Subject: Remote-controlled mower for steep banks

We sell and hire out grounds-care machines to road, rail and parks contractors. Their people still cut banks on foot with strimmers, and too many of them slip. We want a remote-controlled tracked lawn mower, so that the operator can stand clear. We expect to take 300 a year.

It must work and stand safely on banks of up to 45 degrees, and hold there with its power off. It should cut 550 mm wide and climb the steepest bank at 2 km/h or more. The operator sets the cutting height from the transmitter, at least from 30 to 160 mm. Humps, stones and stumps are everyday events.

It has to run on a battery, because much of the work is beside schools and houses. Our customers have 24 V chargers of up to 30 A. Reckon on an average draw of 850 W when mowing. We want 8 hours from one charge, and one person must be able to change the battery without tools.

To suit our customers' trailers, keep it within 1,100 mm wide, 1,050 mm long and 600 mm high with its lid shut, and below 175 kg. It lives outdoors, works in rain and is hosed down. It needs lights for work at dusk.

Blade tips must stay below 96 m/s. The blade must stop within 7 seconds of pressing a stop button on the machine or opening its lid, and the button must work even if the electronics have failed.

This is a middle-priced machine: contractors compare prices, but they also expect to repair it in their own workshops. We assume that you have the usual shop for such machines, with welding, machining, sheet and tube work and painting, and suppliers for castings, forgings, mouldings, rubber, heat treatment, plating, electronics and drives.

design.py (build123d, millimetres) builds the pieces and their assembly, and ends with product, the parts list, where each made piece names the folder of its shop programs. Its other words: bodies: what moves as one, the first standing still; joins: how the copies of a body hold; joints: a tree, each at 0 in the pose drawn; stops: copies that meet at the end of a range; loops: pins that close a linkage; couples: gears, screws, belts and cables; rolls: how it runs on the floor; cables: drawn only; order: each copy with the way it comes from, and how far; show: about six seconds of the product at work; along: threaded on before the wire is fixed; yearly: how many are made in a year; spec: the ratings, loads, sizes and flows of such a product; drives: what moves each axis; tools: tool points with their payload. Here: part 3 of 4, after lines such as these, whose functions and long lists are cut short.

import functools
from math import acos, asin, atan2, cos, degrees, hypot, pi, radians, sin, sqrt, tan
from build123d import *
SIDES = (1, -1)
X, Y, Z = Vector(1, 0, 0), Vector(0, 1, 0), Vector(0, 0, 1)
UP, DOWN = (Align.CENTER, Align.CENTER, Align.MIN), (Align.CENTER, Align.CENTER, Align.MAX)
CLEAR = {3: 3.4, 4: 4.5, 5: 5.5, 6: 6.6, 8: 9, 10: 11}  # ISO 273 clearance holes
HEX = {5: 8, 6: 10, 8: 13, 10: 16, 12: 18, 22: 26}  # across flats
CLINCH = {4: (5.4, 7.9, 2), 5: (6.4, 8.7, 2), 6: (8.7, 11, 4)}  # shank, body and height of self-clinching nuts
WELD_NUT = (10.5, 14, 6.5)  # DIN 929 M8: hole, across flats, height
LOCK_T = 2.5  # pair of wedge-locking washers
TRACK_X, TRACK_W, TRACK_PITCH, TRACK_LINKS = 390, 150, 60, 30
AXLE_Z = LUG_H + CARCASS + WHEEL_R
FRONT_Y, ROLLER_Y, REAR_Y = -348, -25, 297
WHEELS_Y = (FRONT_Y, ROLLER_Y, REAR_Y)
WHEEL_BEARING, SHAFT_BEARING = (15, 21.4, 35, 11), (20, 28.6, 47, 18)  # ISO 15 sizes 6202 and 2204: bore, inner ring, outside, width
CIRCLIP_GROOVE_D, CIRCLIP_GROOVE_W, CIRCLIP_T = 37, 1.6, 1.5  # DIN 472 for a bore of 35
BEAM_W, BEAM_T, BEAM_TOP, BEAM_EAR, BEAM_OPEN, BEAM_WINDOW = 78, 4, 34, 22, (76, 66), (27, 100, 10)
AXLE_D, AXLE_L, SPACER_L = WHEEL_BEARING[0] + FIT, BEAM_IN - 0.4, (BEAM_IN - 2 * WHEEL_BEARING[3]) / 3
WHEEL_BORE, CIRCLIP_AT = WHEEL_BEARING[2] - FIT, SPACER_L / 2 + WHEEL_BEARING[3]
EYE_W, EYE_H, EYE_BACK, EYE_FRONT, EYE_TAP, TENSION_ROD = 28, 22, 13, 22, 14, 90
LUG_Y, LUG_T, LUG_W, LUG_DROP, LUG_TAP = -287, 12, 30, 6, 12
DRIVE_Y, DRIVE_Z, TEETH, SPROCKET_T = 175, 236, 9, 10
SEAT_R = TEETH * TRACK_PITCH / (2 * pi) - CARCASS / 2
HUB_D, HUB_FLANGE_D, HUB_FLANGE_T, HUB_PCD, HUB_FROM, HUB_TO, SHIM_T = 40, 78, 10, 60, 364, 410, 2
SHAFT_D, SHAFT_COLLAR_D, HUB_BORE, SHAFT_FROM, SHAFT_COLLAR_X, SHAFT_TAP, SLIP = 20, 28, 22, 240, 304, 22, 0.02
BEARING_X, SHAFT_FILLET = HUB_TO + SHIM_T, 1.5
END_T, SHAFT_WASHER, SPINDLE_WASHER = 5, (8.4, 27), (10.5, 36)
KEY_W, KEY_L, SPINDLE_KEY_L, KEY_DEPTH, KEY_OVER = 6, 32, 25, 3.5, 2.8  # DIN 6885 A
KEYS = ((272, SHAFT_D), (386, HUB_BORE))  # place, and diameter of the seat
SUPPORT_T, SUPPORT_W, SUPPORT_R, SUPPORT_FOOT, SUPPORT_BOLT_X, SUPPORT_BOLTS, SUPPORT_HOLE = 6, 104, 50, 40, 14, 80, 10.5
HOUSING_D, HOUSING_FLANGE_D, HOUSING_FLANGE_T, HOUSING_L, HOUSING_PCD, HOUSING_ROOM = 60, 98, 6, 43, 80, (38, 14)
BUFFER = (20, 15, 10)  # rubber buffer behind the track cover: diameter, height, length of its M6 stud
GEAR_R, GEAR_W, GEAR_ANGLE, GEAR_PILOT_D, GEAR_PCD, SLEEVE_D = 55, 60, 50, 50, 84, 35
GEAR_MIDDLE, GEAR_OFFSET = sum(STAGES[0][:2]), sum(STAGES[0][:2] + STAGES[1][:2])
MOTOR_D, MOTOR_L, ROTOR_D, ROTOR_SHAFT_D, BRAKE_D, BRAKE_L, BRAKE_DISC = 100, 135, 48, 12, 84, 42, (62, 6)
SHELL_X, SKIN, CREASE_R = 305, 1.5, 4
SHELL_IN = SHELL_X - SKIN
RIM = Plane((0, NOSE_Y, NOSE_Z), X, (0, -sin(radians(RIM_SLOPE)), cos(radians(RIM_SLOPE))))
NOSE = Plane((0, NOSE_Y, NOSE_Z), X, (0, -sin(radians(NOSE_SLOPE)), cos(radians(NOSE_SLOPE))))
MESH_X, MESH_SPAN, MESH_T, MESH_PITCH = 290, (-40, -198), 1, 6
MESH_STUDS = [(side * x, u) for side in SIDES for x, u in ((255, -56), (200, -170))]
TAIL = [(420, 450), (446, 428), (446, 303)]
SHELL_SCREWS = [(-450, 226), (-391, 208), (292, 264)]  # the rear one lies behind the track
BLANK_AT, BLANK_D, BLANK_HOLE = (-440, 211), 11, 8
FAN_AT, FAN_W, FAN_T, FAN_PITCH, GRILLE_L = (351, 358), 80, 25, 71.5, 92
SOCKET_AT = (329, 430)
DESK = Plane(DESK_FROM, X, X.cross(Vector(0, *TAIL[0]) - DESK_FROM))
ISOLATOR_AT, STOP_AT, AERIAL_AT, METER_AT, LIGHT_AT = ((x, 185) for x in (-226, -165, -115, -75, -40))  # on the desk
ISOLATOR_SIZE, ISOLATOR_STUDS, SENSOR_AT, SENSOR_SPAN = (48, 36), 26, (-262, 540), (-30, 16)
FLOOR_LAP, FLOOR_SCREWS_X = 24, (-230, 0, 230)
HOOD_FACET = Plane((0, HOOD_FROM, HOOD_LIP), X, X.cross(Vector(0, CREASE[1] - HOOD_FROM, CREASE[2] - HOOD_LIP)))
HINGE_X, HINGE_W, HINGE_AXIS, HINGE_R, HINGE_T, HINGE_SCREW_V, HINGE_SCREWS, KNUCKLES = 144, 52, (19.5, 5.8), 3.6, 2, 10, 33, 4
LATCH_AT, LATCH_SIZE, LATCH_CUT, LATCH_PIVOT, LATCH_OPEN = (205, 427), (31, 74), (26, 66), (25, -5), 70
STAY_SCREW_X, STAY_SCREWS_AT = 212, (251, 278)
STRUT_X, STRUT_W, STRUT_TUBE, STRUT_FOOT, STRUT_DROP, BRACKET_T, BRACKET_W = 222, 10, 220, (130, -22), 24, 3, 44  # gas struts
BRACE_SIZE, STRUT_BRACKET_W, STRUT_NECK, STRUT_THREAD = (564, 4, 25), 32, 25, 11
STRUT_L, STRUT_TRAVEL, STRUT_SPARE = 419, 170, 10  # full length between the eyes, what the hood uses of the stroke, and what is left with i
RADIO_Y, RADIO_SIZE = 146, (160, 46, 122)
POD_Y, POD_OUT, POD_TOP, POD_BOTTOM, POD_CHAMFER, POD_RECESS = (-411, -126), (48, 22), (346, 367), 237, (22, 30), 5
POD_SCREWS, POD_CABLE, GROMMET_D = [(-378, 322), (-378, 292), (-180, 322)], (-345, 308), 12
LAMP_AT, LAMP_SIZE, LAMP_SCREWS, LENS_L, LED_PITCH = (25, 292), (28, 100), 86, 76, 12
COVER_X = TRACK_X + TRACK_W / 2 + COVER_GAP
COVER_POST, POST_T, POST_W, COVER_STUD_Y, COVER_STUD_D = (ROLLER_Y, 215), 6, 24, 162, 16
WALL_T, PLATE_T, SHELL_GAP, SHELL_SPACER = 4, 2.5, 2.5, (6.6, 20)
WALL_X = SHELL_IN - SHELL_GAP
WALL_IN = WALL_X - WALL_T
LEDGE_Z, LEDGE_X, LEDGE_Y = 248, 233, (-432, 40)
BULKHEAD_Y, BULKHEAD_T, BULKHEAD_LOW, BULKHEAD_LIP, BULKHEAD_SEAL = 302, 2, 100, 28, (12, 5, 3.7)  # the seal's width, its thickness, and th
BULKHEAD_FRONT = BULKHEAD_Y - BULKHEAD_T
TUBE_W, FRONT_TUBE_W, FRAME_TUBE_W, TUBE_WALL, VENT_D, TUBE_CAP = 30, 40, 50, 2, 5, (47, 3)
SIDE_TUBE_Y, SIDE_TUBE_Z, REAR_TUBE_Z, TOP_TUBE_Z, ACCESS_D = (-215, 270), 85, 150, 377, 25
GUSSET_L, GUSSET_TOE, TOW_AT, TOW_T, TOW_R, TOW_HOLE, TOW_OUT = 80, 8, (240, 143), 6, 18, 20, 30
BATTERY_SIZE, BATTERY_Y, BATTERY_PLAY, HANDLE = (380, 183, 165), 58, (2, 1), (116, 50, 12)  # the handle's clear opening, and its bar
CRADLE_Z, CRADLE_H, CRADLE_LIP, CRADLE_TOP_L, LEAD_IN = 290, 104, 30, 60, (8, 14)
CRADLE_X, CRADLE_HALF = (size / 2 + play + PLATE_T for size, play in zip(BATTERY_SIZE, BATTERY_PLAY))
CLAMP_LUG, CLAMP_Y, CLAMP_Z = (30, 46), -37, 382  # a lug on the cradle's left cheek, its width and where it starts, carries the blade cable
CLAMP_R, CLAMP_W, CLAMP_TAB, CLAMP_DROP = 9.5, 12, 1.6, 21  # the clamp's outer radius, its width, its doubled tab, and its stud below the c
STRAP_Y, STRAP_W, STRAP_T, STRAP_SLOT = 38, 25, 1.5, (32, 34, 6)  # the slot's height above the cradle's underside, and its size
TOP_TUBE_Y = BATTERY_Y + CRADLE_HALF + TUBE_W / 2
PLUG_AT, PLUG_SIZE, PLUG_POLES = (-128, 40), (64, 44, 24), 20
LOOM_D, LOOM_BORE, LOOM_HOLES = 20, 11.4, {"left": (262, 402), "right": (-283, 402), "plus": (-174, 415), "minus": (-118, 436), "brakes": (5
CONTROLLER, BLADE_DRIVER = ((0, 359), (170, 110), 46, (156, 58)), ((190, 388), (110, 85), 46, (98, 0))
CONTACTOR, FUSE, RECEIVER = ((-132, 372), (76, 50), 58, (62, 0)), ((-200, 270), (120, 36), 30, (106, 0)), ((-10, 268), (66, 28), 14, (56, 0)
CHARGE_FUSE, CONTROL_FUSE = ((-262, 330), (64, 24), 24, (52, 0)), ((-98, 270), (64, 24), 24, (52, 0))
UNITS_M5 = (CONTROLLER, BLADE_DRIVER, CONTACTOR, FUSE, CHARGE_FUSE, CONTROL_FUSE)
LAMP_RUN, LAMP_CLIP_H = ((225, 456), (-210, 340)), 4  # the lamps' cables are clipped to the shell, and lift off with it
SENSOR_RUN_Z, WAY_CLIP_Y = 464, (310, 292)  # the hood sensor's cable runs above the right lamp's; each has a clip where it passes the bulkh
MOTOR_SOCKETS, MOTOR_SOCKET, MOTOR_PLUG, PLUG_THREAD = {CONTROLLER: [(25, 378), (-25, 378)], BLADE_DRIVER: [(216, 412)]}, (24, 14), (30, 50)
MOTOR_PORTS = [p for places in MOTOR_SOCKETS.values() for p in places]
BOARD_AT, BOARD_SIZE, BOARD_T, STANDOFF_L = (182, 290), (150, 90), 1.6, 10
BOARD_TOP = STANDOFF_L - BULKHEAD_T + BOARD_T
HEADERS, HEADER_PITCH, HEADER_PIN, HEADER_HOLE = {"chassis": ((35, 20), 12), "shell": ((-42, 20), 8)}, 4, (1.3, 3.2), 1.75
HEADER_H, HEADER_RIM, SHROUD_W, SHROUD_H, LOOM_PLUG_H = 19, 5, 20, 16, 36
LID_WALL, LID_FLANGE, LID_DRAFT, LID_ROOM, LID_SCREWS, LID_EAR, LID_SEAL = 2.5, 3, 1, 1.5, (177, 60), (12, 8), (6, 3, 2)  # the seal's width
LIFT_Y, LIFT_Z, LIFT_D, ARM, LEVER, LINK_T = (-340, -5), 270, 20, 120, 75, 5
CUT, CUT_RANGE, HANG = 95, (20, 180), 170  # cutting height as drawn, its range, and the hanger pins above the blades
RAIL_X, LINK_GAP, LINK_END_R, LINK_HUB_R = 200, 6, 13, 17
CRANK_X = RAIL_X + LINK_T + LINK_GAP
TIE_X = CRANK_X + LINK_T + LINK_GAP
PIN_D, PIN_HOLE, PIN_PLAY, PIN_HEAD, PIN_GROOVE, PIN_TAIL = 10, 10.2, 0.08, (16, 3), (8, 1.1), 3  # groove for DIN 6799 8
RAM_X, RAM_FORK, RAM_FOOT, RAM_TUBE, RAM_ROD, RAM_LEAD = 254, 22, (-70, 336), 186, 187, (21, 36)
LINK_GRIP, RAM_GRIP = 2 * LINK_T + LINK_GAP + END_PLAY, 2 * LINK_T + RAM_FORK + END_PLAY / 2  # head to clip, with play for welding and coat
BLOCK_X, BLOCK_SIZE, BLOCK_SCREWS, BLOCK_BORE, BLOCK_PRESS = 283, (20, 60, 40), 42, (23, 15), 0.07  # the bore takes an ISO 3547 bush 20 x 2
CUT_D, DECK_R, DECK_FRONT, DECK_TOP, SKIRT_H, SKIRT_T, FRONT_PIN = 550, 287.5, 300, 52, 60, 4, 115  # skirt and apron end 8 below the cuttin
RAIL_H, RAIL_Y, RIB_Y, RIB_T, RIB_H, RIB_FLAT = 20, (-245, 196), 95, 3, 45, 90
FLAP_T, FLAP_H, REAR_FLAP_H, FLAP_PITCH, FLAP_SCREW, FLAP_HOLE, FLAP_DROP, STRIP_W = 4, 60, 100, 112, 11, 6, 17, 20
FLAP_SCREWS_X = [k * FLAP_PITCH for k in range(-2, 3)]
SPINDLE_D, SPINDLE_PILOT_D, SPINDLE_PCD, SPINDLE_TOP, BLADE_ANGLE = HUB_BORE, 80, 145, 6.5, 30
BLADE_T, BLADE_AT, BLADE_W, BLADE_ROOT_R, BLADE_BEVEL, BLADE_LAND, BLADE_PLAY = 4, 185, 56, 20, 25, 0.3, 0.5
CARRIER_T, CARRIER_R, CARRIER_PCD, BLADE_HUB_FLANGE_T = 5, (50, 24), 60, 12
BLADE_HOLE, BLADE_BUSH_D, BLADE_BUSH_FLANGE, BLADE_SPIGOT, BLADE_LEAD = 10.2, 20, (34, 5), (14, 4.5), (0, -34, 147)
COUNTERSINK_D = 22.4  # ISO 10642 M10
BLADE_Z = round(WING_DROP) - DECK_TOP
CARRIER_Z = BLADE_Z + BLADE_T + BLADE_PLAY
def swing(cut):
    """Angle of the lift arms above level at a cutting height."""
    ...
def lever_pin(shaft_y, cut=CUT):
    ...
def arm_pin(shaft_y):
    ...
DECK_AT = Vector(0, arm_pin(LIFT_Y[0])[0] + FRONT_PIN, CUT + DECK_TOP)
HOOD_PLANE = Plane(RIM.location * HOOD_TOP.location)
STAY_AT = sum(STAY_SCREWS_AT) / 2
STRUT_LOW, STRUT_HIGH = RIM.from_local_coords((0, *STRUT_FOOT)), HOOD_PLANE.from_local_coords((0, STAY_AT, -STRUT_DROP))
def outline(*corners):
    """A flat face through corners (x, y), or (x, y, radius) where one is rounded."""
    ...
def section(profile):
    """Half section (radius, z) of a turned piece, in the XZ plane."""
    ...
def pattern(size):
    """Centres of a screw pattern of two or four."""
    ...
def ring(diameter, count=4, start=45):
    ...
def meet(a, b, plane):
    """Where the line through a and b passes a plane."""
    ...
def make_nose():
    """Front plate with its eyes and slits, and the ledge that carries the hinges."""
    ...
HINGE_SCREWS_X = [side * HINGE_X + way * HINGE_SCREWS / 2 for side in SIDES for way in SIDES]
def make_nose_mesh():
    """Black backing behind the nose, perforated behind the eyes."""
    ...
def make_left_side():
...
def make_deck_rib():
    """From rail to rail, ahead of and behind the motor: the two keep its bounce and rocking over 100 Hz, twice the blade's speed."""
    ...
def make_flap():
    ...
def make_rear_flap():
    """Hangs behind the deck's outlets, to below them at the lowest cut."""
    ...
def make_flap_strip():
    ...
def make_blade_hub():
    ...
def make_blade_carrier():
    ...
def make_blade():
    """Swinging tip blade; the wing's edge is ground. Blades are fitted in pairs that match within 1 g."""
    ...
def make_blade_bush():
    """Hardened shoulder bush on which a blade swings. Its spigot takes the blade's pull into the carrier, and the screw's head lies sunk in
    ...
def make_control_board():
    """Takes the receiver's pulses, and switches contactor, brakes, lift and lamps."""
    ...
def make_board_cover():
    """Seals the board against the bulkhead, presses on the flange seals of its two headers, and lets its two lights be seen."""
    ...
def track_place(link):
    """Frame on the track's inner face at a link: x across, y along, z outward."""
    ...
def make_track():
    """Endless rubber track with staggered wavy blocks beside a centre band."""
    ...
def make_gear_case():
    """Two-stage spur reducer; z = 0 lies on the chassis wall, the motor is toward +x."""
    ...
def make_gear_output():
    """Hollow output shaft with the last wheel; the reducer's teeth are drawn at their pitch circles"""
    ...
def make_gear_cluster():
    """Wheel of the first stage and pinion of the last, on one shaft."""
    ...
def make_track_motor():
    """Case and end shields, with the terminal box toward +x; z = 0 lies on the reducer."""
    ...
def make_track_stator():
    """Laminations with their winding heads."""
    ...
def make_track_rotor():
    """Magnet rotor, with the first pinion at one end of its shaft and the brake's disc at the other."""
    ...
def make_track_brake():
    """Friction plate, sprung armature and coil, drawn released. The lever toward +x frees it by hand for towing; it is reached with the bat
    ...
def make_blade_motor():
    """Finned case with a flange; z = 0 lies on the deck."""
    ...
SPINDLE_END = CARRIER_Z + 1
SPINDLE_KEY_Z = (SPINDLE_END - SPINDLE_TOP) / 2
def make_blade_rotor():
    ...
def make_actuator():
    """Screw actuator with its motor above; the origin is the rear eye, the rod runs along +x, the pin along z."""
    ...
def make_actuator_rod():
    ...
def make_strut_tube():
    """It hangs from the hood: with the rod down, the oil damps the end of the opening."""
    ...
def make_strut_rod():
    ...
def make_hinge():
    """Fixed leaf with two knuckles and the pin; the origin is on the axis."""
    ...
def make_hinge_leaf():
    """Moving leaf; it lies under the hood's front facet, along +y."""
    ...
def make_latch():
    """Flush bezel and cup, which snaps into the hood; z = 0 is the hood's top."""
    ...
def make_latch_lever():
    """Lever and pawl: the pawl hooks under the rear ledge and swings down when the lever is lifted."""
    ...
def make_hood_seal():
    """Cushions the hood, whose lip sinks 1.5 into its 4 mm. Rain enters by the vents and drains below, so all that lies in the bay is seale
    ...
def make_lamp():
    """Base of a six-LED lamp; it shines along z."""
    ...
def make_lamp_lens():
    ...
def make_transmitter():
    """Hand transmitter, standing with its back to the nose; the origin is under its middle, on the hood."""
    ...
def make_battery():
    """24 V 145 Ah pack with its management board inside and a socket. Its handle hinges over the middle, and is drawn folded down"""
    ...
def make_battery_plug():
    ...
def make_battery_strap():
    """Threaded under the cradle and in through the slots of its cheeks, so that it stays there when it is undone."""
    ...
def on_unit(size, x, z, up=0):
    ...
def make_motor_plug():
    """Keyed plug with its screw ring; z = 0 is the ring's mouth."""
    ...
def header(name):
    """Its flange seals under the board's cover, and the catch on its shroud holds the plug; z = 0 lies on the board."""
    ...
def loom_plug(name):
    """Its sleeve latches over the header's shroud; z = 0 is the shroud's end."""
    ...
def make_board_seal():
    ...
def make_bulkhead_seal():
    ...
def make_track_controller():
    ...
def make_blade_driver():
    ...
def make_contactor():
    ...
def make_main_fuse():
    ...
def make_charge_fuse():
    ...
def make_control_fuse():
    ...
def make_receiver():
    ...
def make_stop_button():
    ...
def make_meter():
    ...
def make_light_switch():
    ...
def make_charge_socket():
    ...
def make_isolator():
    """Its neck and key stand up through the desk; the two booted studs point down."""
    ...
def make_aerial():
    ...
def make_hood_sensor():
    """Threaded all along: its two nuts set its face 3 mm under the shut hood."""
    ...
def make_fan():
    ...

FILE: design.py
def make_cable_clip(d, high):
    """Stands on z = 0 and holds a cable along y."""
    with BuildPart() as clip:
        Box(d + 12, 16, 2, align=UP)
        with BuildSketch(Plane.XZ):
            add(outline((-d / 2 - 2, 0), (d / 2 + 2, 0), (d / 2 + 2, high + d / 2 + 2, d / 2), (-d / 2 - 2, high + d / 2 + 2, d / 2)))
            with Locations((0, high)):
                Circle(d / 2 + 0.3, mode=Mode.SUBTRACT)
        extrude(amount=4, both=True)
    return clip.part


def make_loom_clamp(d):
    """Rubber-lined P-clamp. Its tab lies on z = 0 round the stud, and it holds a cable along x."""
    with BuildPart() as clamp:
        with BuildSketch(Plane.YZ):
            add(outline((-CLAMP_W / 2, 0), (CLAMP_DROP, 0), (CLAMP_DROP, CLAMP_TAB), (-CLAMP_W / 2, CLAMP_TAB)))
            with Locations((CLAMP_DROP, CLAMP_R)):
                Circle(CLAMP_R)
                Circle(d / 2, mode=Mode.SUBTRACT)
        extrude(amount=CLAMP_W / 2, both=True)
        Hole(CLEAR[5] / 2)
    return clamp.part


def make_blanking_plug():
    r, head = BLANK_HOLE / 2 - 0.05, BLANK_D / 2
    return turned([(0, 0.8), (head - 0.6, 0.8), (head, 0), (r, 0), (r, -SKIN), (r + 0.4, -SKIN), (r - 0.3, -3.5), (r - 1, -3.5), (r - 1, 0), (0, 0)])


def make_buffer():
    d, high, stud = BUFFER
    return turned([(0, -stud), (3, -stud), (3, 0), (d / 2, 0), (d / 2, high), (0, high)])


def make_grommet(hole, grip, wall):
    r, lip = hole / 2, hole / 2 + 1
    return turned([(r - wall, -2), (r, -2), (lip, -0.5), (lip, 0), (r, 0), (r, grip), (lip, grip), (lip, grip + 0.5), (r, grip + 2), (r - wall, grip + 2)])


# ---------------------------------------------------------------- standard parts

def make_cap_screw(d, length):
    head, key = {3: (5.5, 2.5), 5: (8.5, 4), 6: (10, 5), 8: (13, 6)}[d]
    with BuildPart() as screw:
        Cylinder(head / 2, d, align=UP)
        Cylinder(d / 2, length, align=DOWN)
        with BuildSketch(Plane.XY.offset(d)):
            RegularPolygon(key / 2, 6, major_radius=False)
        extrude(amount=-0.55 * d, mode=Mode.SUBTRACT)
    return screw.part


def make_button_screw(d, length):
    head, key = {4: (7.6, 2.5), 5: (9.5, 3), 6: (10.5, 4), 8: (14, 5)}[d]
    high = 0.55 * d
    with BuildPart() as screw:
        with BuildSketch(Plane.XZ):
            with BuildLine():
                Polyline((0.6 * key, high), (0, high), (0, -length), (d / 2, -length), (d / 2, 0), (head / 2, 0), (head / 2, 0.15 * high))
                RadiusArc((head / 2, 0.15 * high), (0.6 * key, high), -0.6 * head)
            make_face()
        revolve(axis=Axis.Z)
        with BuildSketch(Plane.XY.offset(high)):
            RegularPolygon(key / 2, 6, major_radius=False)
        extrude(amount=-0.6 * high, mode=Mode.SUBTRACT)
    return screw.part


def make_sunk_screw(length):
    """ISO 10642 M10; z = 0 is the top of its head."""
    sink = COUNTERSINK_D / 2
    with BuildPart() as screw:
        revolve(section([(0, 0), (0, -length), (5, -length), (5, 5 - sink), (sink, 0)]), Axis.Z)
        with BuildSketch():
            RegularPolygon(3, 6, major_radius=False)
        extrude(amount=-4.4, mode=Mode.SUBTRACT)
    return screw.part


def make_hex_screw(d, length):
    with BuildPart() as screw:
        with BuildSketch():
            RegularPolygon(HEX[d] / 2, 6, major_radius=False)
        extrude(amount={8: 5.3, 10: 6.4}[d])
        Cylinder(d / 2, length, align=DOWN)
    return screw.part


def make_nut(d, high, collar=0):
    with BuildPart() as nut:
        with BuildSketch():
            RegularPolygon(HEX[d] / 2, 6, major_radius=False)
        extrude(amount=high)
        if collar:
            Cylinder(HEX[d] / 2 - 0.5, high + collar, align=UP)
        Cylinder(d / 2, 3 * (high + collar), mode=Mode.SUBTRACT)
    return nut.part


def make_washer(hole, outside, thick):
    return turned([(hole / 2, 0), (outside / 2, 0), (outside / 2, thick), (hole / 2, thick)])


def make_clinch_nut(d):
    shank, body, high = CLINCH[d]
    return turned([(d / 2, -0.9), (shank / 2, -0.9), (shank / 2, 0), (body / 2, 0), (body / 2, high), (d / 2, high)])


def make_weld_nut():
    hole, flats, high = WELD_NUT
    with BuildPart() as nut:
        with BuildSketch():
            RegularPolygon(flats / 2, 6, major_radius=False)
        extrude(amount=high)
        Cylinder(hole / 2 - 0.1, 0.9, align=DOWN)
        Hole(4)
    return nut.part


def make_rod(d, length):
    return turned([(0, 0), (0, -length), (d / 2, -length), (d / 2, 0)])


def make_shoulder_screw():
    """ISO 7379, shoulder 8 x 10, M6; z = 0 is the end of the shoulder."""
    with BuildPart() as screw:
        add(turned([(0, -STRUT_THREAD), (3, -STRUT_THREAD), (3, 0), (4, 0), (4, STRUT_W), (6.5, STRUT_W), (6.5, STRUT_W + 5.5), (0, STRUT_W + 5.5)]))
        with BuildSketch(Plane.XY.offset(STRUT_W + 5.5)):
            RegularPolygon(2, 6, major_radius=False)
        extrude(amount=-3.3, mode=Mode.SUBTRACT)
    return screw.part


def make_inner_ring(size):
    return make_washer(size[0], size[1], size[3])


def make_outer_ring(size):
    return make_washer(size[1] + 0.5, size[2], size[3])


def make_circlip():
    with BuildPart() as clip:
        add(make_washer(30, CIRCLIP_GROOVE_D, CIRCLIP_T))
        with Locations((17, 0, 0)):
            Box(10, 9, 5, mode=Mode.SUBTRACT)
    return clip.part


def make_e_clip():
    with BuildPart() as clip:
        add(make_washer(PIN_GROOVE[0], 16, 1))
        Box(10, 0.8 * PIN_GROOVE[0], 3, align=(Align.MIN, Align.CENTER, Align.CENTER), mode=Mode.SUBTRACT)
    return clip.part


def make_key(length):
    with BuildPart() as key:
        with BuildSketch(Plane.YZ):
            SlotOverall(length, KEY_W, rotation=90)
        extrude(amount=KEY_W)
    return key.part


# ---------------------------------------------------------------- places

def at(origin, z_dir=Z, x_dir=None):
    z_dir = Vector(z_dir)
    return Plane(origin, x_dir or (Y if abs(z_dir.X) > 0.9 else X), z_dir).location


def axial(side, x, y, z, way=1, angle=0):
    """On an axis across the mower, x from its middle; the piece's z points outward, or inward for way = -1."""
    return at((side * x, y, z), X * side * way, (0, cos(angle), sin(angle)))


def flat(side, x, thick, y=0, z=0, angle=0):
    """A plate that stands along the mower, from x outward."""
    return at((x if side > 0 else -x - thick, y, z), X, (0, cos(angle), sin(angle)))


def handed(side, x, y, z):
    """The piece's x points outward."""
    return at((side * x, y, z), Z, X * side)


def behind(x, z, y=BULKHEAD_Y, way=1):
    """On a plate that faces the rear."""
    return at((x, y, z), Y * way, X * -way)


def under(plane, x, y, depth=SKIN):
    return plane.location * Location((x, y, -depth), (180, 0, 0))


def over(plane, x, y, height=0):
    return plane.location * Pos(x, y, height)


def heading(a, b):
    return atan2(b[1] - a[1], b[0] - a[0])


link = min((track_place(k) for k in range(TRACK_LINKS)), key=lambda place: (place.origin - Vector(0, DRIVE_Y + SEAT_R / 3, DRIVE_Z + SEAT_R)).length)
SPROCKET_ANGLE, GEAR_WAY = atan2(link.z_dir.Z, link.z_dir.Y), radians(GEAR_ANGLE)
CLUSTER_AT, MOTOR_AT = ((DRIVE_Y + far * cos(GEAR_WAY), DRIVE_Z + far * sin(GEAR_WAY)) for far in (GEAR_MIDDLE, GEAR_OFFSET))
MOTOR_X = WALL_IN - GEAR_W
WHEELS = [(side, y) for side in SIDES for y in WHEELS_Y]
CHEEKS = [(side, way) for side in SIDES for way in SIDES]
CRANKS = [(side, y) for y in LIFT_Y for side in SIDES]
FORK_X = (RAM_X - RAM_FORK / 2 - LINK_T, RAM_X + RAM_FORK / 2)
RAM_HEAD = lever_pin(LIFT_Y[0])
RAM_ANGLE, STRUT_ANGLE = heading(RAM_FOOT, RAM_HEAD), heading(tuple(STRUT_LOW)[1:], tuple(STRUT_HIGH)[1:])
RAMS = [at((side * RAM_X, *RAM_FOOT), -X, (0, cos(RAM_ANGLE), sin(RAM_ANGLE))) for side in SIDES]
DECK = Pos(DECK_AT)
SPINDLE = DECK * Rot(0, 0, BLADE_ANGLE)
BLADES = [SPINDLE * Rot(0, 0, turn) * Pos(BLADE_AT, 0, BLADE_Z) for turn in (0, 180)]
FLAPS = [at(DECK_AT + (0, -DECK_FRONT, -FLAP_DROP), -Y), behind(0, REAR_FLAP_Z)]
LATCHES = [over(HOOD_PLANE, side * LATCH_AT[0], LATCH_AT[1]) for side in SIDES]
HINGES = [over(RIM, side * HINGE_X, *HINGE_AXIS) for side in SIDES]
LAMPS = [at((side * (SHELL_X + LAMP_AT[0]), POD_Y[0] + POD_RECESS, LAMP_AT[1]), -Y) for side in SIDES]

LAMP_CLIPS = [(*[a + (b - a) * share for a, b in zip(*LAMP_RUN)], heading(*LAMP_RUN)) for share in (0.35, 0.75)] + [(WAY_CLIP_Y[0], LAMP_RUN[0][1], 0)]
SHELL_CLIPS = [(side, *clip) for side in SIDES for clip in LAMP_CLIPS] + [(-1, WAY_CLIP_Y[1], SENSOR_RUN_Z, 0)]
CLAMP = axial(1, CRADLE_X, CLAMP_Y, CLAMP_Z - CLAMP_DROP)
RADIO_AT = meet(Vector(0, RADIO_Y, 0), Vector(0, RADIO_Y, 1), HOOD_PLANE)
BATTERY = Pos(0, BATTERY_Y, CRADLE_Z + PLATE_T)
CONTROLS = [over(DESK, *p) for p in (STOP_AT, METER_AT, LIGHT_AT, ISOLATOR_AT)] + [axial(1, SHELL_X, *SOCKET_AT)]
SENSORS = [over(DESK, *AERIAL_AT), over(RIM, *SENSOR_AT)]
BOARD = behind(*BOARD_AT)
HEADER_AT = {name: BOARD * Pos(*place, BOARD_TOP) for name, (place, _) in HEADERS.items()}
MOTOR_PLUG_Y = BULKHEAD_Y - MOTOR_SOCKET[1] + PLUG_THREAD
GRILLES = [axial(1, SHELL_X, *FAN_AT), axial(1, SHELL_IN - FAN_T, *FAN_AT, -1)]
STRUT_EYES = [(side, p) for p in (STRUT_LOW, STRUT_HIGH) for side in SIDES]
STAY_SCREWS = [(side * STAY_SCREW_X, y) for side in SIDES for y in STAY_SCREWS_AT]
BEHIND = Location((0, 0, -SKIN), (180, 0, 0))
# Where each pin's head bears
LINK_PINS = [axial(side, RAIL_X, *arm_pin(y), -1) for side, y in CRANKS]
LINK_PINS += [axial(side, CRANK_X, *lever_pin(y), -1) if y == LIFT_Y[0] else axial(side, TIE_X + LINK_T, *lever_pin(y)) for side, y in CRANKS]
RAM_PINS = [axial(side, FORK_X[1] + LINK_T, *p, 1, pi) for p in (RAM_HEAD, RAM_FOOT) for side in SIDES]


def drive(side, x, way=1):
    return axial(side, x, DRIVE_Y, DRIVE_Z, way, SPROCKET_ANGLE)


def on_wheels(distance):
    """Either side of each wheel's middle, pointing away from it."""
    return [axial(side, TRACK_X + way * distance, y, AXLE_Z, way) for side, y in WHEELS for way in SIDES]


def on_beam(side, way, y, toward=1):
    """On the outer (way = 1) or inner cheek of a beam: x points away from it, y along toward."""
    return at((side * (TRACK_X + way * BEAM_W / 2), y, AXLE_Z), Z * side * way * toward, X * side * way)


EYES = [on_beam(side, way, FRONT_Y) for side, way in CHEEKS]
LUGS = [on_beam(side, way, LUG_Y, side * way) for side, way in CHEEKS]
FIXED_AXLES = [on_beam(side, way, y) for y in (ROLLER_Y, REAR_Y) for side, way in CHEEKS]
HOUSING_SCREWS = [axial(side, TRACK_X + BEAM_W / 2 + HOUSING_FLANGE_T, DRIVE_Y, DRIVE_Z) * Pos(p) for side in SIDES for p in ring(HOUSING_PCD)]
SUPPORT_SCREWS = [Vector(side * (TRACK_X + SUPPORT_BOLT_X), DRIVE_Y + way * SUPPORT_BOLTS / 2, AXLE_Z + BEAM_TOP) for side in SIDES for way in SIDES]
ROD_IN_EYE = at((EYE_W / 2, EYE_FRONT - EYE_TAP, 0), -Y)
SHAFT_ENDS = [place for side in SIDES for place in (drive(side, SHAFT_FROM - 1, -1), drive(side, BEARING_X + SHAFT_BEARING[3]))]


if __name__ == "__main__":
    made = functools.cache(lambda make, *sizes: make(*sizes))
    cap, button, hexagon = (functools.partial(made, make) for make in (make_cap_screw, make_button_screw, make_hex_screw))
    assembly = Compound(children=[
        Pos(WALL_X, 0, 0) * make_left_wall(),  # Left wall-1
        Pos(-WALL_X, 0, 0) * make_right_wall(),  # Right wall-1
        Pos(0, TOP_TUBE_Y, TOP_TUBE_Z) * make_cross_tube(),  # Cross tube-1
        Pos(0, LEDGE_Y[0] + FRONT_TUBE_W / 2, LEDGE_Z + FRONT_TUBE_W / 2) * make_front_tube(),  # Front tube-1
        Pos(0, BULKHEAD_FRONT - FRAME_TUBE_W / 2, REAR_TUBE_Z) * make_rear_tube(),  # Rear tube-1
        *[at((side * (WALL_X + FRAME_TUBE_W / 2), SIDE_TUBE_AT, SIDE_TUBE_Z), Z, Y) * made(make_side_tube) for side in SIDES],  # Side tube
        *[at((side * (WALL_X + FRAME_TUBE_W / 2), y, SIDE_TUBE_Z), way) * made(make_tube_cap) for side in SIDES for y, way in zip(SIDE_TUBE_Y, (-Y, Y))],  # Tube cap
        *[handed(side, WALL_IN, SIDE_TUBE_Y[1], REAR_TUBE_Z - FRAME_TUBE_W / 2) * made(make_gusset) for side in SIDES],  # Gusset
        *[Pos(side * TOW_AT[0], BULKHEAD_Y, TOW_AT[1]) * made(make_tow_eye) for side in SIDES],  # Tow eye
        Location() * make_bulkhead(),  # Bulkhead-1
        at(BULKHEAD_TOP - DESK.y_dir * (BULKHEAD_LIP / 2 + BULKHEAD_T), DESK.z_dir) * make_bulkhead_seal(),  # Bulkhead seal-1
        *[behind(*p, BULKHEAD_FRONT, -1) * made(make_clinch_nut, 5) for p in BULKHEAD_NUTS],  # Bulkhead nut
        *[behind(*p, BULKHEAD_FRONT, -1) * made(make_clinch_nut, 4) for p in unit_screws(RECEIVER)],  # Receiver nut
        *[axial(side, WALL_IN, *p, -1) * made(make_clinch_nut, 6) for side in SIDES for p in SHELL_SCREWS],  # Wall nut
        *[at((side * BLOCK_X, y, LEDGE_Z - WALL_T), -Z) * made(make_clinch_nut, 6) for side in SIDES for y in BLOCK_SCREWS_Y],  # Ledge nut
        Pos(0, BATTERY_Y, CRADLE_Z) * make_cradle(),  # Cradle-1
        *[flat(side, x, LINK_T, *RAM_FOOT) * made(make_actuator_lug) for side in SIDES for x in FORK_X],  # Actuator lug

        *[Pos(side * TRACK_X, 0, AXLE_Z) * made(make_track_beam) for side in SIDES],  # Track beam
        *[handed(side, COVER_X, *COVER_POST) * made(make_cover_post) for side in SIDES],  # Cover post
        *[axial(side, TRACK_X + BEAM_W / 2, *COVER_SCREWS[1]) * made(make_cover_stud) for side in SIDES],  # Cover stud
        *[place * made(make_tension_lug) for place in LUGS],  # Tension lug
        *[place * made(make_tension_eye) for place in EYES],  # Tension eye
        *[place * ROD_IN_EYE * made(make_rod, 10, TENSION_ROD) for place in EYES],  # Front tension rod
        *[at((place * Pos(EYE_W / 2, 0, 0)).position + Y * way * LUG_T / 2, Y * way, Z) * made(make_nut, 10, 8.4) for place in LUGS for way in SIDES],  # Tension nut
        *[place * at((EYE_W, 0, 0), X) * hexagon(10, 50) for place in EYES],  # Idler screw
        *[place * at((0, 0, 0), X) * made(make_washer, 10.5, 20, 2) for place in FIXED_AXLES],  # Roller washer
        *[place * at((2, 0, 0), X) * hexagon(10, 20) for place in FIXED_AXLES],  # Roller screw
        *[axial(side, TRACK_X, y, AXLE_Z) * made(make_wheel) for side, y in WHEELS],  # Wheel
        *[axial(side, TRACK_X, y, AXLE_Z) * made(make_axle) for side, y in WHEELS],  # Axle
        *[place * made(make_inner_ring, WHEEL_BEARING) for place in on_wheels(SPACER_L / 2)],  # Wheel bearing inner
        *[place * made(make_outer_ring, WHEEL_BEARING) for place in on_wheels(SPACER_L / 2)],  # Wheel bearing outer
        *[place * made(make_circlip) for place in on_wheels(CIRCLIP_AT)],  # Circlip
        *[place * made(make_axle_spacer) for place in on_wheels(CIRCLIP_AT)],  # Axle spacer
        *[place * made(make_axle_spacer) for place in on_wheels(-SPACER_L / 2)[::2]],  # Axle spacer
        *[Pos(side * TRACK_X, 0, 0) * made(make_track) for side in SIDES],  # Track
        *[flat(side, COVER_X, SKIN) * made(make_track_cover) for side in SIDES],  # Track cover
        *[axial(side, COVER_X + SKIN, *p) * made(make_washer, 6.4, 12, 1.6) for side in SIDES for p in COVER_SCREWS],  # Cover washer
        *[axial(side, COVER_X + SKIN + 1.6, *p) * cap(6, 10) for side in SIDES for p in COVER_SCREWS],  # Cover screw
        *[axial(side, BEARING_X + HOUSING_L, DRIVE_Y, DRIVE_Z) * made(make_buffer) for side in SIDES],  # Cover buffer

        *[axial(side, WALL_IN, DRIVE_Y, DRIVE_Z, 1, GEAR_WAY) * made(make_gear_case) for side in SIDES],  # Gear case
        *[drive(side, WALL_IN) * made(make_gear_output) for side in SIDES],  # Gear output
        *[axial(side, WALL_IN, *CLUSTER_AT) * made(make_gear_cluster) for side in SIDES],  # Gear cluster
        *[axial(side, MOTOR_X, *MOTOR_AT, 1, pi / 2) * made(make_track_motor) for side in SIDES],  # Track motor
        *[axial(side, MOTOR_X, *MOTOR_AT) * made(make_track_stator) for side in SIDES],  # Track stator
        *[axial(side, MOTOR_X, *MOTOR_AT) * made(make_track_rotor) for side in SIDES],  # Track rotor
        *[axial(side, MOTOR_X - MOTOR_L, *MOTOR_AT, 1, pi / 2) * made(make_track_brake) for side in SIDES],  # Track brake
        *[axial(side, WALL_X, *p) * cap(8, 16) for side in SIDES for p in GEAR_SCREWS],  # Gear screw
        *[drive(side, SHAFT_FROM) * made(make_track_shaft) for side in SIDES],  # Track shaft
        *[drive(side, x) * Pos(d / 2 - KEY_DEPTH, 0, 0) * made(make_key, KEY_L) for side in SIDES for x, d in KEYS],  # Shaft key
        *[drive(side, HUB_FROM) * made(make_sprocket_hub) for side in SIDES],  # Sprocket hub
        *[drive(side, TRACK_X) * made(make_sprocket) for side in SIDES],  # Sprocket
        *[drive(side, HUB_FROM + HUB_FLANGE_AT, -1) * Pos(p) * cap(8, 20) for side in SIDES for p in ring(HUB_PCD)],  # Sprocket screw
        *[drive(side, HUB_TO) * made(make_washer, SHAFT_D + 0.2, 28, SHIM_T) for side in SIDES],  # Shim
        *[drive(side, BEARING_X) * made(make_inner_ring, SHAFT_BEARING) for side in SIDES],  # Shaft bearing inner
        *[drive(side, BEARING_X) * made(make_outer_ring, SHAFT_BEARING) for side in SIDES],  # Shaft bearing outer
        *[place * made(make_shaft_washer) for place in SHAFT_ENDS],  # Shaft washer
        *[place * Pos(0, 0, END_T) * made(make_washer, 8.7, 13.5, LOCK_T) for place in SHAFT_ENDS],  # Shaft lock washer
        *[place * Pos(0, 0, END_T + LOCK_T) * hexagon(8, 25) for place in SHAFT_ENDS],  # Shaft screw
        *[handed(side, TRACK_X + BEAM_W / 2, DRIVE_Y, DRIVE_Z) * made(make_sprocket_support) for side in SIDES],  # Sprocket support
        *[at(p - Z * BEAM_T, -Z) * made(make_weld_nut) for p in SUPPORT_SCREWS],  # Support nut
        *[at(p + Z * SUPPORT_T) * made(make_washer, 8.4, 16, 1.6) for p in SUPPORT_SCREWS],  # Support washer
        *[at(p + Z * (SUPPORT_T + 1.6)) * cap(8, 20) for p in SUPPORT_SCREWS],  # Support screw
        *[axial(side, BEARING_X, DRIVE_Y, DRIVE_Z) * made(make_bearing_housing) for side in SIDES],  # Bearing housing
        *[place * made(make_washer, 6.4, 17, 3) for place in HOUSING_SCREWS],  # Housing washer
        *[place * Pos(0, 0, 3) * cap(6, 16) for place in HOUSING_SCREWS],  # Housing screw

        *[axial(1, 0, y, LIFT_Z) * made(make_lift_shaft) for y in LIFT_Y],  # Lift shaft
        *[flat(side, CRANK_X, LINK_T, y, LIFT_Z, swing(CUT)) * made(make_bell_crank) for side, y in CRANKS],  # Bell crank
        *[flat(side, x, LINK_T, LIFT_Y[0], LIFT_Z, swing(CUT)) * made(make_actuator_lever) for side in SIDES for x in FORK_X],  # Actuator lever
        *[axial(side, CRANK_X, *arm_pin(y), -1) * made(make_link_bush) for side, y in CRANKS],  # Link bush
        *[axial(side, CRANK_X + LINK_T, *lever_pin(y)) * made(make_link_bush) for side, y in CRANKS],  # Link bush
        *[flat(side, TIE_X, LINK_T, *RAM_HEAD) * made(make_tie_rod) for side in SIDES],  # Tie rod
        *[place * made(make_link_pin) for place in LINK_PINS],  # Link pin
        *[place * made(make_actuator_pin) for place in RAM_PINS],  # Actuator pin
        *[place * Pos(0, 0, -grip - 1.05) * made(make_e_clip) for pins, grip in ((LINK_PINS, LINK_GRIP), (RAM_PINS, RAM_GRIP)) for place in pins],  # Pin clip
        *[handed(side, BLOCK_X, y, LEDGE_Z) * made(make_pivot_block) for side, y in CRANKS],  # Pivot block
        *[axial(side, BLOCK_X - BLOCK_SIZE[0] / 2, y, LIFT_Z) * made(make_washer, LIFT_D + 0.1, BLOCK_BORE[0] + BLOCK_PRESS, BLOCK_BORE[1]) for side, y in CRANKS],  # Pivot bush
        *[Pos(side * BLOCK_X, y, LEDGE_Z + BLOCK_SIZE[2]) * made(make_washer, 6.4, 12, 1.6) for side in SIDES for y in BLOCK_SCREWS_Y],  # Block washer
        *[Pos(side * BLOCK_X, y, LEDGE_Z + BLOCK_SIZE[2] + 1.6) * cap(6, 50) for side in SIDES for y in BLOCK_SCREWS_Y],  # Block screw
        *[place * made(make_actuator) for place in RAMS],  # Actuator
        *[at((side * RAM_X, *RAM_HEAD), -X, (0, cos(RAM_ANGLE), sin(RAM_ANGLE))) * made(make_actuator_rod) for side in SIDES],  # Actuator rod

        DECK * make_deck_top(),  # Deck top-1
        DECK * make_deck_skirt(),  # Deck skirt-1
        *[DECK * flat(side, RAIL_X, LINK_T) * made(make_deck_rail) for side in SIDES],  # Deck rail
        *[DECK * Pos(0, way * RIB_Y, 0) * made(make_deck_rib) for way in SIDES],  # Deck rib
        FLAPS[0] * make_flap(),  # Flap-1
        FLAPS[1] * make_rear_flap(),  # Rear flap-1
        *[place * Pos(0, 0, FLAP_T) * made(make_flap_strip) for place in FLAPS],  # Flap strip
        *[place * Pos(x, 0, FLAP_T + PLATE_T) * button(5, 12) for place in FLAPS for x in FLAP_SCREWS_X],  # Flap screw
        *[FLAPS[0] * Location((x, 0, -PLATE_T), (180, 0, 0)) * made(make_clinch_nut, 5) for x in FLAP_SCREWS_X],  # Apron nut
        DECK * make_blade_motor(),  # Blade motor-1
        SPINDLE * make_blade_rotor(),  # Blade rotor-1
        *[DECK * at((*p, -PLATE_T), -Z) * button(8, 12) for p in ring(SPINDLE_PCD)],  # Motor screw
        SPINDLE * Pos(SPINDLE_D / 2 - KEY_DEPTH, 0, SPINDLE_KEY_Z) * make_key(SPINDLE_KEY_L),  # Spindle key-1
        SPINDLE * Pos(0, 0, CARRIER_Z) * make_blade_hub(),  # Blade hub-1
        SPINDLE * Pos(0, 0, CARRIER_Z) * make_blade_carrier(),  # Blade carrier-1
        *[SPINDLE * at((*p, CARRIER_Z), -Z) * cap(8, 16) for p in ring(CARRIER_PCD)],  # Carrier screw
        SPINDLE * at((0, 0, CARRIER_Z), -Z) * make_spindle_washer(),  # Spindle washer-1
        SPINDLE * at((0, 0, CARRIER_Z - END_T), -Z) * make_washer(10.7, 16.6, LOCK_T),  # Spindle lock washer-1
        SPINDLE * at((0, 0, CARRIER_Z - END_T - LOCK_T), -Z) * hexagon(10, 30),  # Spindle screw-1
        *[place * made(make_blade) for place in BLADES],  # Blade
        *[place * made(make_blade_bush) for place in BLADES],  # Blade bush
        *[place * at((0, 0, -BLADE_BUSH_FLANGE[1]), -Z) * made(make_sunk_screw, 30) for place in BLADES],  # Blade screw
        *[place * Pos(0, 0, BLADE_T + BLADE_PLAY + CARRIER_T) * made(make_washer, 10.5, 20, 2) for place in BLADES],  # Blade washer
        *[place * Pos(0, 0, BLADE_T + BLADE_PLAY + CARRIER_T + 2) * made(make_nut, 10, 8.4, 3) for place in BLADES],  # Blade nut

        BATTERY * make_battery(),  # Battery-1
        BATTERY * Pos(*PLUG_AT, BATTERY_SIZE[2]) * make_battery_plug(),  # Battery plug-1
        Pos(0, STRAP_Y, CRADLE_Z) * make_battery_strap(),  # Battery strap-1
        behind(*CONTROLLER[0]) * make_track_controller(),  # Track controller-1
        behind(*BLADE_DRIVER[0]) * make_blade_driver(),  # Blade driver-1
        behind(*CONTACTOR[0]) * make_contactor(),  # Contactor-1
        behind(*FUSE[0]) * make_main_fuse(),  # Main fuse-1
        behind(*CHARGE_FUSE[0]) * make_charge_fuse(),  # Charge fuse-1
        behind(*CONTROL_FUSE[0]) * make_control_fuse(),  # Control fuse-1
        behind(*RECEIVER[0]) * make_receiver(),  # Receiver-1
        *[behind(*p, BULKHEAD_Y + 3) * button(5, 8) for p in unit_screws(*UNITS_M5)],  # Unit screw
        *[behind(*p, BULKHEAD_Y + 3) * button(4, 8) for p in unit_screws(RECEIVER)],  # Receiver screw
        *[behind(*p, MOTOR_PLUG_Y, -1) * made(make_motor_plug) for p in MOTOR_PORTS],  # Motor plug
        *[behind(*p, BULKHEAD_FRONT) * made(make_washer, 3, 4.2, STANDOFF_L) for p in BOARD_POSTS],  # Standoff
        BOARD * Pos(0, 0, BOARD_TOP - BOARD_T) * make_control_board(),  # Control board-1
        *[behind(*p, BULKHEAD_Y + BOARD_TOP) * cap(3, 6) for p in BOARD_POSTS],  # Board screw
        HEADER_AT["chassis"] * header("chassis"),  # Chassis header-1
        HEADER_AT["shell"] * header("shell"),  # Shell header-1
        BOARD * make_board_seal(),  # Board seal-1
        BOARD * make_board_cover(),  # Board cover-1
        *[behind(*p, BULKHEAD_Y + LID_EAR[1]) * button(5, 12) for p in LID_POSTS],  # Board cover screw
        HEADER_AT["chassis"] * Pos(0, 0, HEADER_H + SHROUD_H) * loom_plug("chassis"),  # Chassis plug-1
        HEADER_AT["shell"] * Pos(0, 0, HEADER_H + SHROUD_H) * loom_plug("shell"),  # Shell plug-1
        *[behind(*p, BULKHEAD_FRONT) * made(make_grommet, LOOM_D, BULKHEAD_T, (LOOM_D - LOOM_BORE) / 2) for p in LOOM_HOLES.values()],  # Loom grommet
        Pos(MOTOR_PORTS[2][0], TOP_TUBE_Y, TOP_TUBE_Z + TUBE_W / 2) * make_cable_clip(14, MOTOR_PORTS[2][1] - TOP_TUBE_Z - TUBE_W / 2),  # Loom clip-1
        CLAMP * make_loom_clamp(14),  # Loom clamp-1
        CLAMP * Pos(0, 0, CLAMP_TAB) * made(make_nut, 5, 4.7, 1.5),  # Clamp nut-1

        Location() * make_nose(),  # Nose-1
        Location() * make_left_side(),  # Left side-1
        Location() * make_right_side(),  # Right side-1
        Location() * make_rear_panel(),  # Rear panel-1
        *[axial(side, WALL_X, *p) * made(make_shell_spacer) for side in SIDES for p in SHELL_SCREWS],  # Shell spacer
        *[axial(side, SHELL_X, *p) * button(6, 12) for side in SIDES for p in SHELL_SCREWS],  # Shell screw
        *[axial(side, SHELL_X, *BLANK_AT) * made(make_blanking_plug) for side in SIDES],  # Blanking plug
        over(NOSE, 0, 0, -SKIN) * make_nose_mesh(),  # Nose mesh-1
        *[over(NOSE, *p, -SKIN) * made(make_rod, 5, 8) for p in MESH_STUDS],  # Weld stud
        CLAMP * Rot(180, 0, 0) * made(make_rod, 5, 8),  # Weld stud-5
        *[under(NOSE, *p, SKIN + MESH_T) * made(make_nut, 5, 4.7, 1.5) for p in MESH_STUDS],  # Mesh nut
        Location() * make_rear_floor(),  # Rear floor-1
        *[behind(x, FLOOR_TOP_Z, TAIL[2][0] - 2 * SKIN, -1) * made(make_clinch_nut, 5) for x in FLOOR_SCREWS_X],  # Floor nut
        *[behind(x, z, y) * button(5, 8) for y, z in ((TAIL[2][0], FLOOR_TOP_Z), (BULKHEAD_Y + SKIN, FLOOR_LOW_Z)) for x in FLOOR_SCREWS_X],  # Floor screw
        CONTROLS[0] * make_stop_button(),  # Stop button-1
        CONTROLS[1] * make_meter(),  # Meter-1
        CONTROLS[2] * make_light_switch(),  # Light switch-1
        CONTROLS[3] * make_isolator(),  # Isolator-1
        CONTROLS[4] * make_charge_socket(),  # Charge socket-1
        *[place * (Location() if place is CONTROLS[3] else BEHIND) * made(make_nut, 22, 4) for place in CONTROLS],  # Panel nut
        SENSORS[0] * make_aerial(),  # Aerial-1
        SENSORS[1] * make_hood_sensor(),  # Hood sensor-1
        *[place * BEHIND * made(make_nut, 12, 6) for place in SENSORS],  # Sensor nut
        SENSORS[1] * made(make_nut, 12, 6),  # Sensor nut-3
        axial(1, SHELL_IN, *FAN_AT) * make_fan(),  # Fan-1
        *[place * made(make_fan_grille) for place in GRILLES],  # Fan grille
        *[place * Pos(*p, SKIN) * button(4, 10) for place in GRILLES for p in pattern((FAN_PITCH, FAN_PITCH))],  # Fan screw

        Pos(SHELL_X, 0, 0) * make_left_pod(),  # Left pod-1
        Pos(-SHELL_X, 0, 0) * make_right_pod(),  # Right pod-1
        Pos(SHELL_X, 0, 0) * make_left_pod_base(),  # Left pod base-1
        Pos(-SHELL_X, 0, 0) * make_right_pod_base(),  # Right pod base-1
        *[axial(side, SHELL_X + SKIN, *p) * made(make_clinch_nut, 6) for side in SIDES for p in POD_SCREWS],  # Pod nut
        *[axial(side, SHELL_IN, *p, -1) * button(6, 8) for side in SIDES for p in POD_SCREWS],  # Pod screw
        *[axial(side, SHELL_IN, *POD_CABLE) * made(make_grommet, GROMMET_D, 2 * SKIN, 3.5) for side in SIDES],  # Pod grommet

        *[axial(side, SHELL_IN, y, z, -1, way + pi / 2) * made(make_cable_clip, 4, LAMP_CLIP_H) for side, y, z, way in SHELL_CLIPS],  # Lamp clip
        *[place * made(make_lamp) for place in LAMPS],  # Lamp
        *[place * Pos(0, 0, 4) * made(make_lamp_lens) for place in LAMPS],  # Lamp lens
        *[place * Pos(p) * BEHIND * made(make_clinch_nut, 4) for place in LAMPS for p in pattern((0, LAMP_SCREWS))],  # Lamp nut
        *[place * Pos(*p, 4) * button(4, 8) for place in LAMPS for p in pattern((0, LAMP_SCREWS))],  # Lamp screw

        RIM.location * make_hood(),  # Hood-1
        RIM.location * make_hood_seal(),  # Hood seal-1
        *[place * made(make_hinge) for place in HINGES],  # Hinge
        *[place * Rot(degrees(atan2(HOOD_FACET.y_dir.Z, HOOD_FACET.y_dir.Y)), 0, 0) * made(make_hinge_leaf) for place in HINGES],  # Hinge leaf
        *[under(RIM, x, HINGE_SCREW_V) * made(make_clinch_nut, 4) for x in HINGE_SCREWS_X],  # Hinge nut
        *[over(RIM, x, HINGE_SCREW_V, HINGE_T) * button(4, 6) for x in HINGE_SCREWS_X],  # Hinge screw
        *[place * made(make_latch) for place in LATCHES],  # Latch
        *[place * made(make_latch_lever) for place in LATCHES],  # Latch lever
        *[over(HOOD_PLANE, side * (STRUT_X + STRUT_W / 2), STAY_AT, -SKIN) * Rot(0, 0, 90 + 90 * side) * made(make_stay_bracket) for side in SIDES],  # Stay bracket
        *[over(HOOD_PLANE, *p) * cap(5, 12) for p in STAY_SCREWS],  # Stay screw
        *[under(HOOD_PLANE, *p, SKIN + BRACKET_T) * made(make_nut, 5, 4.7, 1.5) for p in STAY_SCREWS],  # Stay nut
        over(RIM, 0, STRUT_FOOT[0] - STRUT_BRACKET_W / 2, -SKIN) * make_shell_brace(),  # Shell brace-1
        *[over(RIM, side * (STRUT_X + STRUT_W / 2), STRUT_FOOT[0], -SKIN) * Rot(0, 0, 90 - 90 * side) * made(make_strut_bracket) for side in SIDES],  # Strut bracket
        *[axial(side, STRUT_X, STRUT_HIGH.Y, STRUT_HIGH.Z, 1, STRUT_ANGLE + pi) * made(make_strut_tube) for side in SIDES],  # Strut tube
        *[axial(side, STRUT_X, STRUT_LOW.Y, STRUT_LOW.Z, 1, STRUT_ANGLE + pi) * made(make_strut_rod) for side in SIDES],  # Strut rod
        *[axial(side, STRUT_X + STRUT_W / 2, p.Y, p.Z, -1) * made(make_shoulder_screw) for side, p in STRUT_EYES],  # Strut screw
        *[axial(side, STRUT_X + STRUT_W / 2 + BRACKET_T, p.Y, p.Z) * made(make_nut, 6, 5.2, 1.8) for side, p in STRUT_EYES],  # Strut nut
        Pos(RADIO_AT) * make_transmitter(),  # Transmitter-1
    ])


# ---------------------------------------------------------------- the product

def n(name, *numbers):
    """Copies by number; a range gives several."""
    return [f"{name}-{k}" for item in numbers for k in (item if isinstance(item, range) else [item])]


def nth(name, k, size):
    """The k-th set (from 1) of that many copies."""
    return n(name, range((k - 1) * size + 1, k * size + 1))


def shop_piece(name, material, finish):
    return {name: {"folder": name.lower().replace(" ", "_"), "material": material, "finish": finish}}


def thread(male, d, pitch, start, end):
    return {"male": male, "d": d, "pitch": pitch, "from": list(start), "to": list(end)}


def bought(name, finish, grams, material="steel", **more):
    return {"bought": name, "finish": finish, "grams": grams, "material": material, **more}


def in_panel(name, finish, grams, d=22, material="PA6", span=(-12, 0)):
    return bought(name, finish, grams, material, threads=[thread(True, d, 1, (0, 0, span[1]), (0, 0, span[0]))])


def motor_threads(size):
    return [thread(True, MOTOR_SOCKET[0], 1.5, on_unit(size, *p, -BULKHEAD_T), on_unit(size, *p, -MOTOR_SOCKET[1])) for p in MOTOR_SOCKETS[size]]


def put(copies, way=None, travel=60, **more):
    return {"put": copies if isinstance(copies, list) else [copies], **({"from": list(way), "travel": travel} if way is not None else {}), **more}


def group(name, *steps):
    return {"group": name, "steps": list(steps)}


def hinge(name, on, moves, origin, axis=X, **more):
    return {"name": name, "type": "hinge", "on": on, "moves": moves, "at": list(origin), "axis": list(axis), **more}


def slide(name, on, moves, origin, axis, travel, **more):
    return {**hinge(name, on, moves, origin, axis, **more), "type": "slide", "range": list(travel)}


WHITE, BLACK, ZINC = "#f1f1ea paint", "#17181a paint", "zinc steel"
MADE = [
    ("steel DC01", WHITE, ["Nose", "Left side", "Right side", "Rear panel", "Rear floor", "Hood", "Track cover"]),
    ("steel DC01", BLACK, ["Nose mesh", "Fan grille", "Left pod", "Right pod", "Left pod base", "Right pod base"]),
    ("mild steel S235", WHITE, ["Strut bracket", "Shell brace"]),
    ("mild steel S235", BLACK, ["Cross tube", "Front tube", "Rear tube", "Side tube", "Tube cap", "Gusset", "Tow eye", "Bulkhead", "Cradle", "Actuator lug", "Track beam", "Cover post", "Cover stud",
                                "Tension lug", "Sprocket support", "Lift shaft", "Bell crank", "Actuator lever", "Deck top", "Deck rail", "Deck rib", "Flap strip", "Wheel"]),
    ("mild steel S235", ZINC, ["Stay bracket", "Tension eye", "Axle spacer", "Tie rod", "Shell spacer"]),
    ("structural steel S355", BLACK, ["Left wall", "Right wall", "Deck skirt", "Blade carrier"]),
    ("steel C45", ZINC, ["Axle", "Track shaft", "Sprocket hub", "Blade hub", "Link pin", "Actuator pin"]),
    ("steel C45", "blackened steel", ["Blade bush"]),
    ("steel C45", BLACK, ["Sprocket"]),
    ("alloy steel 42CrMo4", "blackened steel", ["Blade"]),
    ("aluminium 6061-T6", "aluminium", ["Bearing housing", "Pivot block"]),
    ("phosphor bronze", "bronze", ["Link bush"]),
    ("rubber EPDM", "black rubber", ["Flap", "Rear flap"]),
    ("PC", "clear", ["Board cover"]),
    ("FR4", "green", ["Control board"]),
    ("structural steel S355", ZINC, ["Shaft washer", "Spindle washer"]),
]
# Screws without a locking nut or wedge-locking washers are set with medium thread locker.
STANDARD = {
    "ISO7380 M4x6": ["Hinge screw"], "ISO7380 M4x8": ["Receiver screw", "Lamp screw"], "ISO7380 M4x10": ["Fan screw"], "ISO7380 M5x8": ["Unit screw", "Floor screw"],
    "ISO7380 M5x12": ["Flap screw", "Board cover screw"], "ISO7380 M6x8": ["Pod screw"], "ISO7380 M6x12": ["Shell screw"], "ISO7380 M8x12": ["Motor screw"], "ISO10642 M10x30": ["Blade screw"],
    "ISO4762 M3x6": ["Board screw"], "ISO4762 M5x12": ["Stay screw"], "ISO4762 M6x10": ["Cover screw"], "ISO4762 M6x16": ["Housing screw"], "ISO4762 M6x50": ["Block screw"],
    "ISO4762 M8x16": ["Gear screw", "Carrier screw"], "ISO4762 M8x20": ["Sprocket screw", "Support screw"],
    "ISO4017 M8x25": ["Shaft screw"], "ISO4017 M10x20": ["Roller screw"], "ISO4017 M10x30": ["Spindle screw"], "ISO4017 M10x50": ["Idler screw"],
    f"ROD M10x{TENSION_ROD}": ["Front tension rod"],
    "ISO4032 M10": ["Tension nut"], "ISO7040 M5": ["Mesh nut", "Stay nut", "Clamp nut"], "ISO7040 M6": ["Strut nut"], "ISO7040 M10": ["Blade nut"], "ISO4035 M12x1": ["Sensor nut"],
    "ISO7089 M6": ["Cover washer", "Block washer"], "ISO7089 M8": ["Support washer"], "ISO7089 M10": ["Roller washer", "Blade washer"], "DIN6799 8": ["Pin clip"],
    "CLINCH M4": ["Hinge nut", "Lamp nut", "Receiver nut"], "CLINCH M5": ["Floor nut", "Bulkhead nut", "Apron nut"], "CLINCH M6": ["Pod nut", "Wall nut", "Ledge nut"],
    f"STANDOFF M3x{STANDOFF_L}": ["Standoff"],
}
GEARMOTOR = "brushless motor 24 V 600 W 3000 rpm IP65 with Hall sensors, sealed gearbox 36:1, hollow shaft 20 and spring-applied brake 4 N m 10 W with a latching hand release"
BLADE_MOTOR = "blade motor, brushless 24 V 1200 W 3000 rpm IP65 with Hall sensors and two sealed bearings"
ACTUATOR = "linear actuator 24 V 40 W IP65, 1000 N, stroke 100, self-locking screw with end switches and a potentiometer"
STRUT, HINGE, LATCH, LAMP = f"gas strut 15/6, 80 N, stroke {STRUT_TRAVEL + STRUT_SPARE}, damped at its full length of {STRUT_L}", "stainless butt hinge 52 with a weld-on leaf", "flush lever latch 31 x 74, snap-in", "LED lamp 24 V 6 W, six LEDs, IP67"
UNITS = {
    "Track": bought(f"rubber track {TRACK_W} x {TRACK_PITCH} x {TRACK_LINKS} with steel cords and links", "#2b2823 rubber", 8500, "rubber NR"),
    "Gear case": bought(GEARMOTOR, "aluminium", 1600, "aluminium", threads=[thread(False, 8, 1.25, (*p, 0), (*p, -16)) for p in ring(GEAR_PCD)]),
    "Gear output": bought(GEARMOTOR, "steel", 1000),
    "Gear cluster": bought(GEARMOTOR, "steel", 420),
    "Track motor": bought(GEARMOTOR, "#1d2a44 paint", 700, "aluminium"),
    "Track stator": bought(GEARMOTOR, "copper", 1800),
    "Track rotor": bought(GEARMOTOR, "steel", 1080),
    "Track brake": bought(GEARMOTOR, ZINC, 860),
    "Blade motor": bought(BLADE_MOTOR, "#26282b paint", 4700, "aluminium", threads=[thread(False, 8, 1.25, (*p, 0), (*p, 12)) for p in ring(SPINDLE_PCD)]),
    "Blade rotor": bought(BLADE_MOTOR, "steel", 2300, threads=[thread(False, 10, 1.5, (0, 0, SPINDLE_END), (0, 0, SPINDLE_END + 26))]),
    "Actuator": bought(ACTUATOR, "aluminium", 850, "aluminium"),
    "Actuator rod": bought(ACTUATOR, "stainless steel", 200),
    "Strut tube": bought(STRUT, BLACK, 110),
    "Strut rod": bought(STRUT, "chrome", 50),
    "Hinge": bought(HINGE, "#e6e6e0 paint", 22, "stainless steel 304"),
    "Hinge leaf": bought(HINGE, "#e6e6e0 paint", 22, "stainless steel 304"),
    "Latch": bought(LATCH, "#deded8 plastic", 12, "PA6"),
    "Latch lever": bought(LATCH, "#a9abad paint", 35, "zinc"),
    "Lamp": bought(LAMP, BLACK, 35, "aluminium"),
    "Lamp lens": bought(LAMP, "chrome", 12, "PC"),
    "Hood seal": bought("self-adhesive EPDM foam seal 8 x 4", "black rubber", 25, "foam"),
    "Transmitter": bought("radio transmitter 2.4 GHz, 6 channels, with its cells", "#e8e5dc plastic", 480, "ABS"),
    "Battery": bought("lithium battery pack 24 V 145 Ah NMC, sealed to IP65, with protection board for 200 A, balancer and thermistor", "#20407a paint", 19000, "aluminium"),
    "Battery plug": bought("keyed and latching battery plug, 2 poles, 250 A, IP67", "#b3261e plastic", 190, "PC"),
    "Battery strap": bought("lashing strap 25 with cam buckle, 2500 N", "black fabric", 70, "fabric", flexible=True),
    "Track controller": bought("brushless motor controller, two channels, 24 V 2 x 50 A, potted, with precharge from its key input", "aluminium", 1100, "aluminium", threads=motor_threads(CONTROLLER)),
    "Blade driver": bought("brushless motor driver 24 V 100 A, potted, with short-circuit braking that acts when its supply is cut", "aluminium", 650, "aluminium", threads=motor_threads(BLADE_DRIVER)),
    "Motor plug": bought("keyed motor plug with a screw ring, 3 x 100 A and 5 signal pins, IP67", "black plastic", 45, "PA6", threads=[thread(False, MOTOR_SOCKET[0], 1.5, (0, 0, 0), (0, 0, PLUG_THREAD))]),
    "Contactor": bought("sealed contactor 24 V 250 A, coil 8 W", "black plastic", 430, "PA6"),
    "Main fuse": bought("bolt-down fuse 200 A in its covered holder", "#b3261e plastic", 110, "PA6"),
    "Charge fuse": bought("fuse 40 A in its sealed holder", "#b3261e plastic", 45, "PA6"),
    "Control fuse": bought("fuse 10 A in its sealed holder", "#b3261e plastic", 40, "PA6"),
    "Chassis header": bought("sealed board header, 35 ways of 8 A, with a flange seal", "black plastic", 42, "PBT-GF30"),
    "Shell header": bought("sealed board header, 23 ways of 8 A, with a flange seal", "black plastic", 30, "PBT-GF30"),
    "Chassis plug": bought("keyed and latching plug, 35 ways for 0.5 to 1.25 mm2, IP67", "black plastic", 40, "PBT-GF30"),
    "Shell plug": bought("keyed and latching plug, 23 ways for 0.5 to 1.25 mm2, IP67", "black plastic", 28, "PBT-GF30"),
    "Board seal": bought("self-adhesive EPDM foam seal 6 x 3", "black rubber", 2, "foam"),
    "Bulkhead seal": bought("self-adhesive EPDM foam seal 12 x 5", "black rubber", 5, "foam"),
    "Receiver": bought("waterproof radio receiver 2.4 GHz 5 V, 6 channels on one PPM line, fail-safe", "black plastic", 20, "ABS"),
    "Stop button": in_panel("emergency stop button 22 mm, latching, two positive-opening contacts 24 V 5 A, IP65", "#c0281e plastic", 70),
    "Meter": in_panel("volt and hour meter 22 mm, 24 V", "black plastic", 25),
    "Light switch": in_panel("latching push switch 22 mm, 24 V 5 A", "stainless steel", 30, material="stainless steel 304"),
    "Isolator": in_panel("battery isolator switch with key, 24 V 250 A, IP66", "#c0281e plastic", 180, span=(0, 12)),
    "Charge socket": in_panel("charge socket 24 V 30 A with cap", "#2a2c2e plastic", 45),
    "Aerial": in_panel("puck aerial 2.4 GHz", "black plastic", 30, 12),
    "Hood sensor": in_panel("inductive proximity switch M12, three-wire PNP, range 8, 10 to 36 V 0.2 A, IP67", "stainless steel", 30, 12, "stainless steel 304", SENSOR_SPAN),
    "Panel nut": bought("panel nut M22 x 1", ZINC, 6, threads=[thread(False, 22, 1, (0, 0, 0), (0, 0, 4))]),
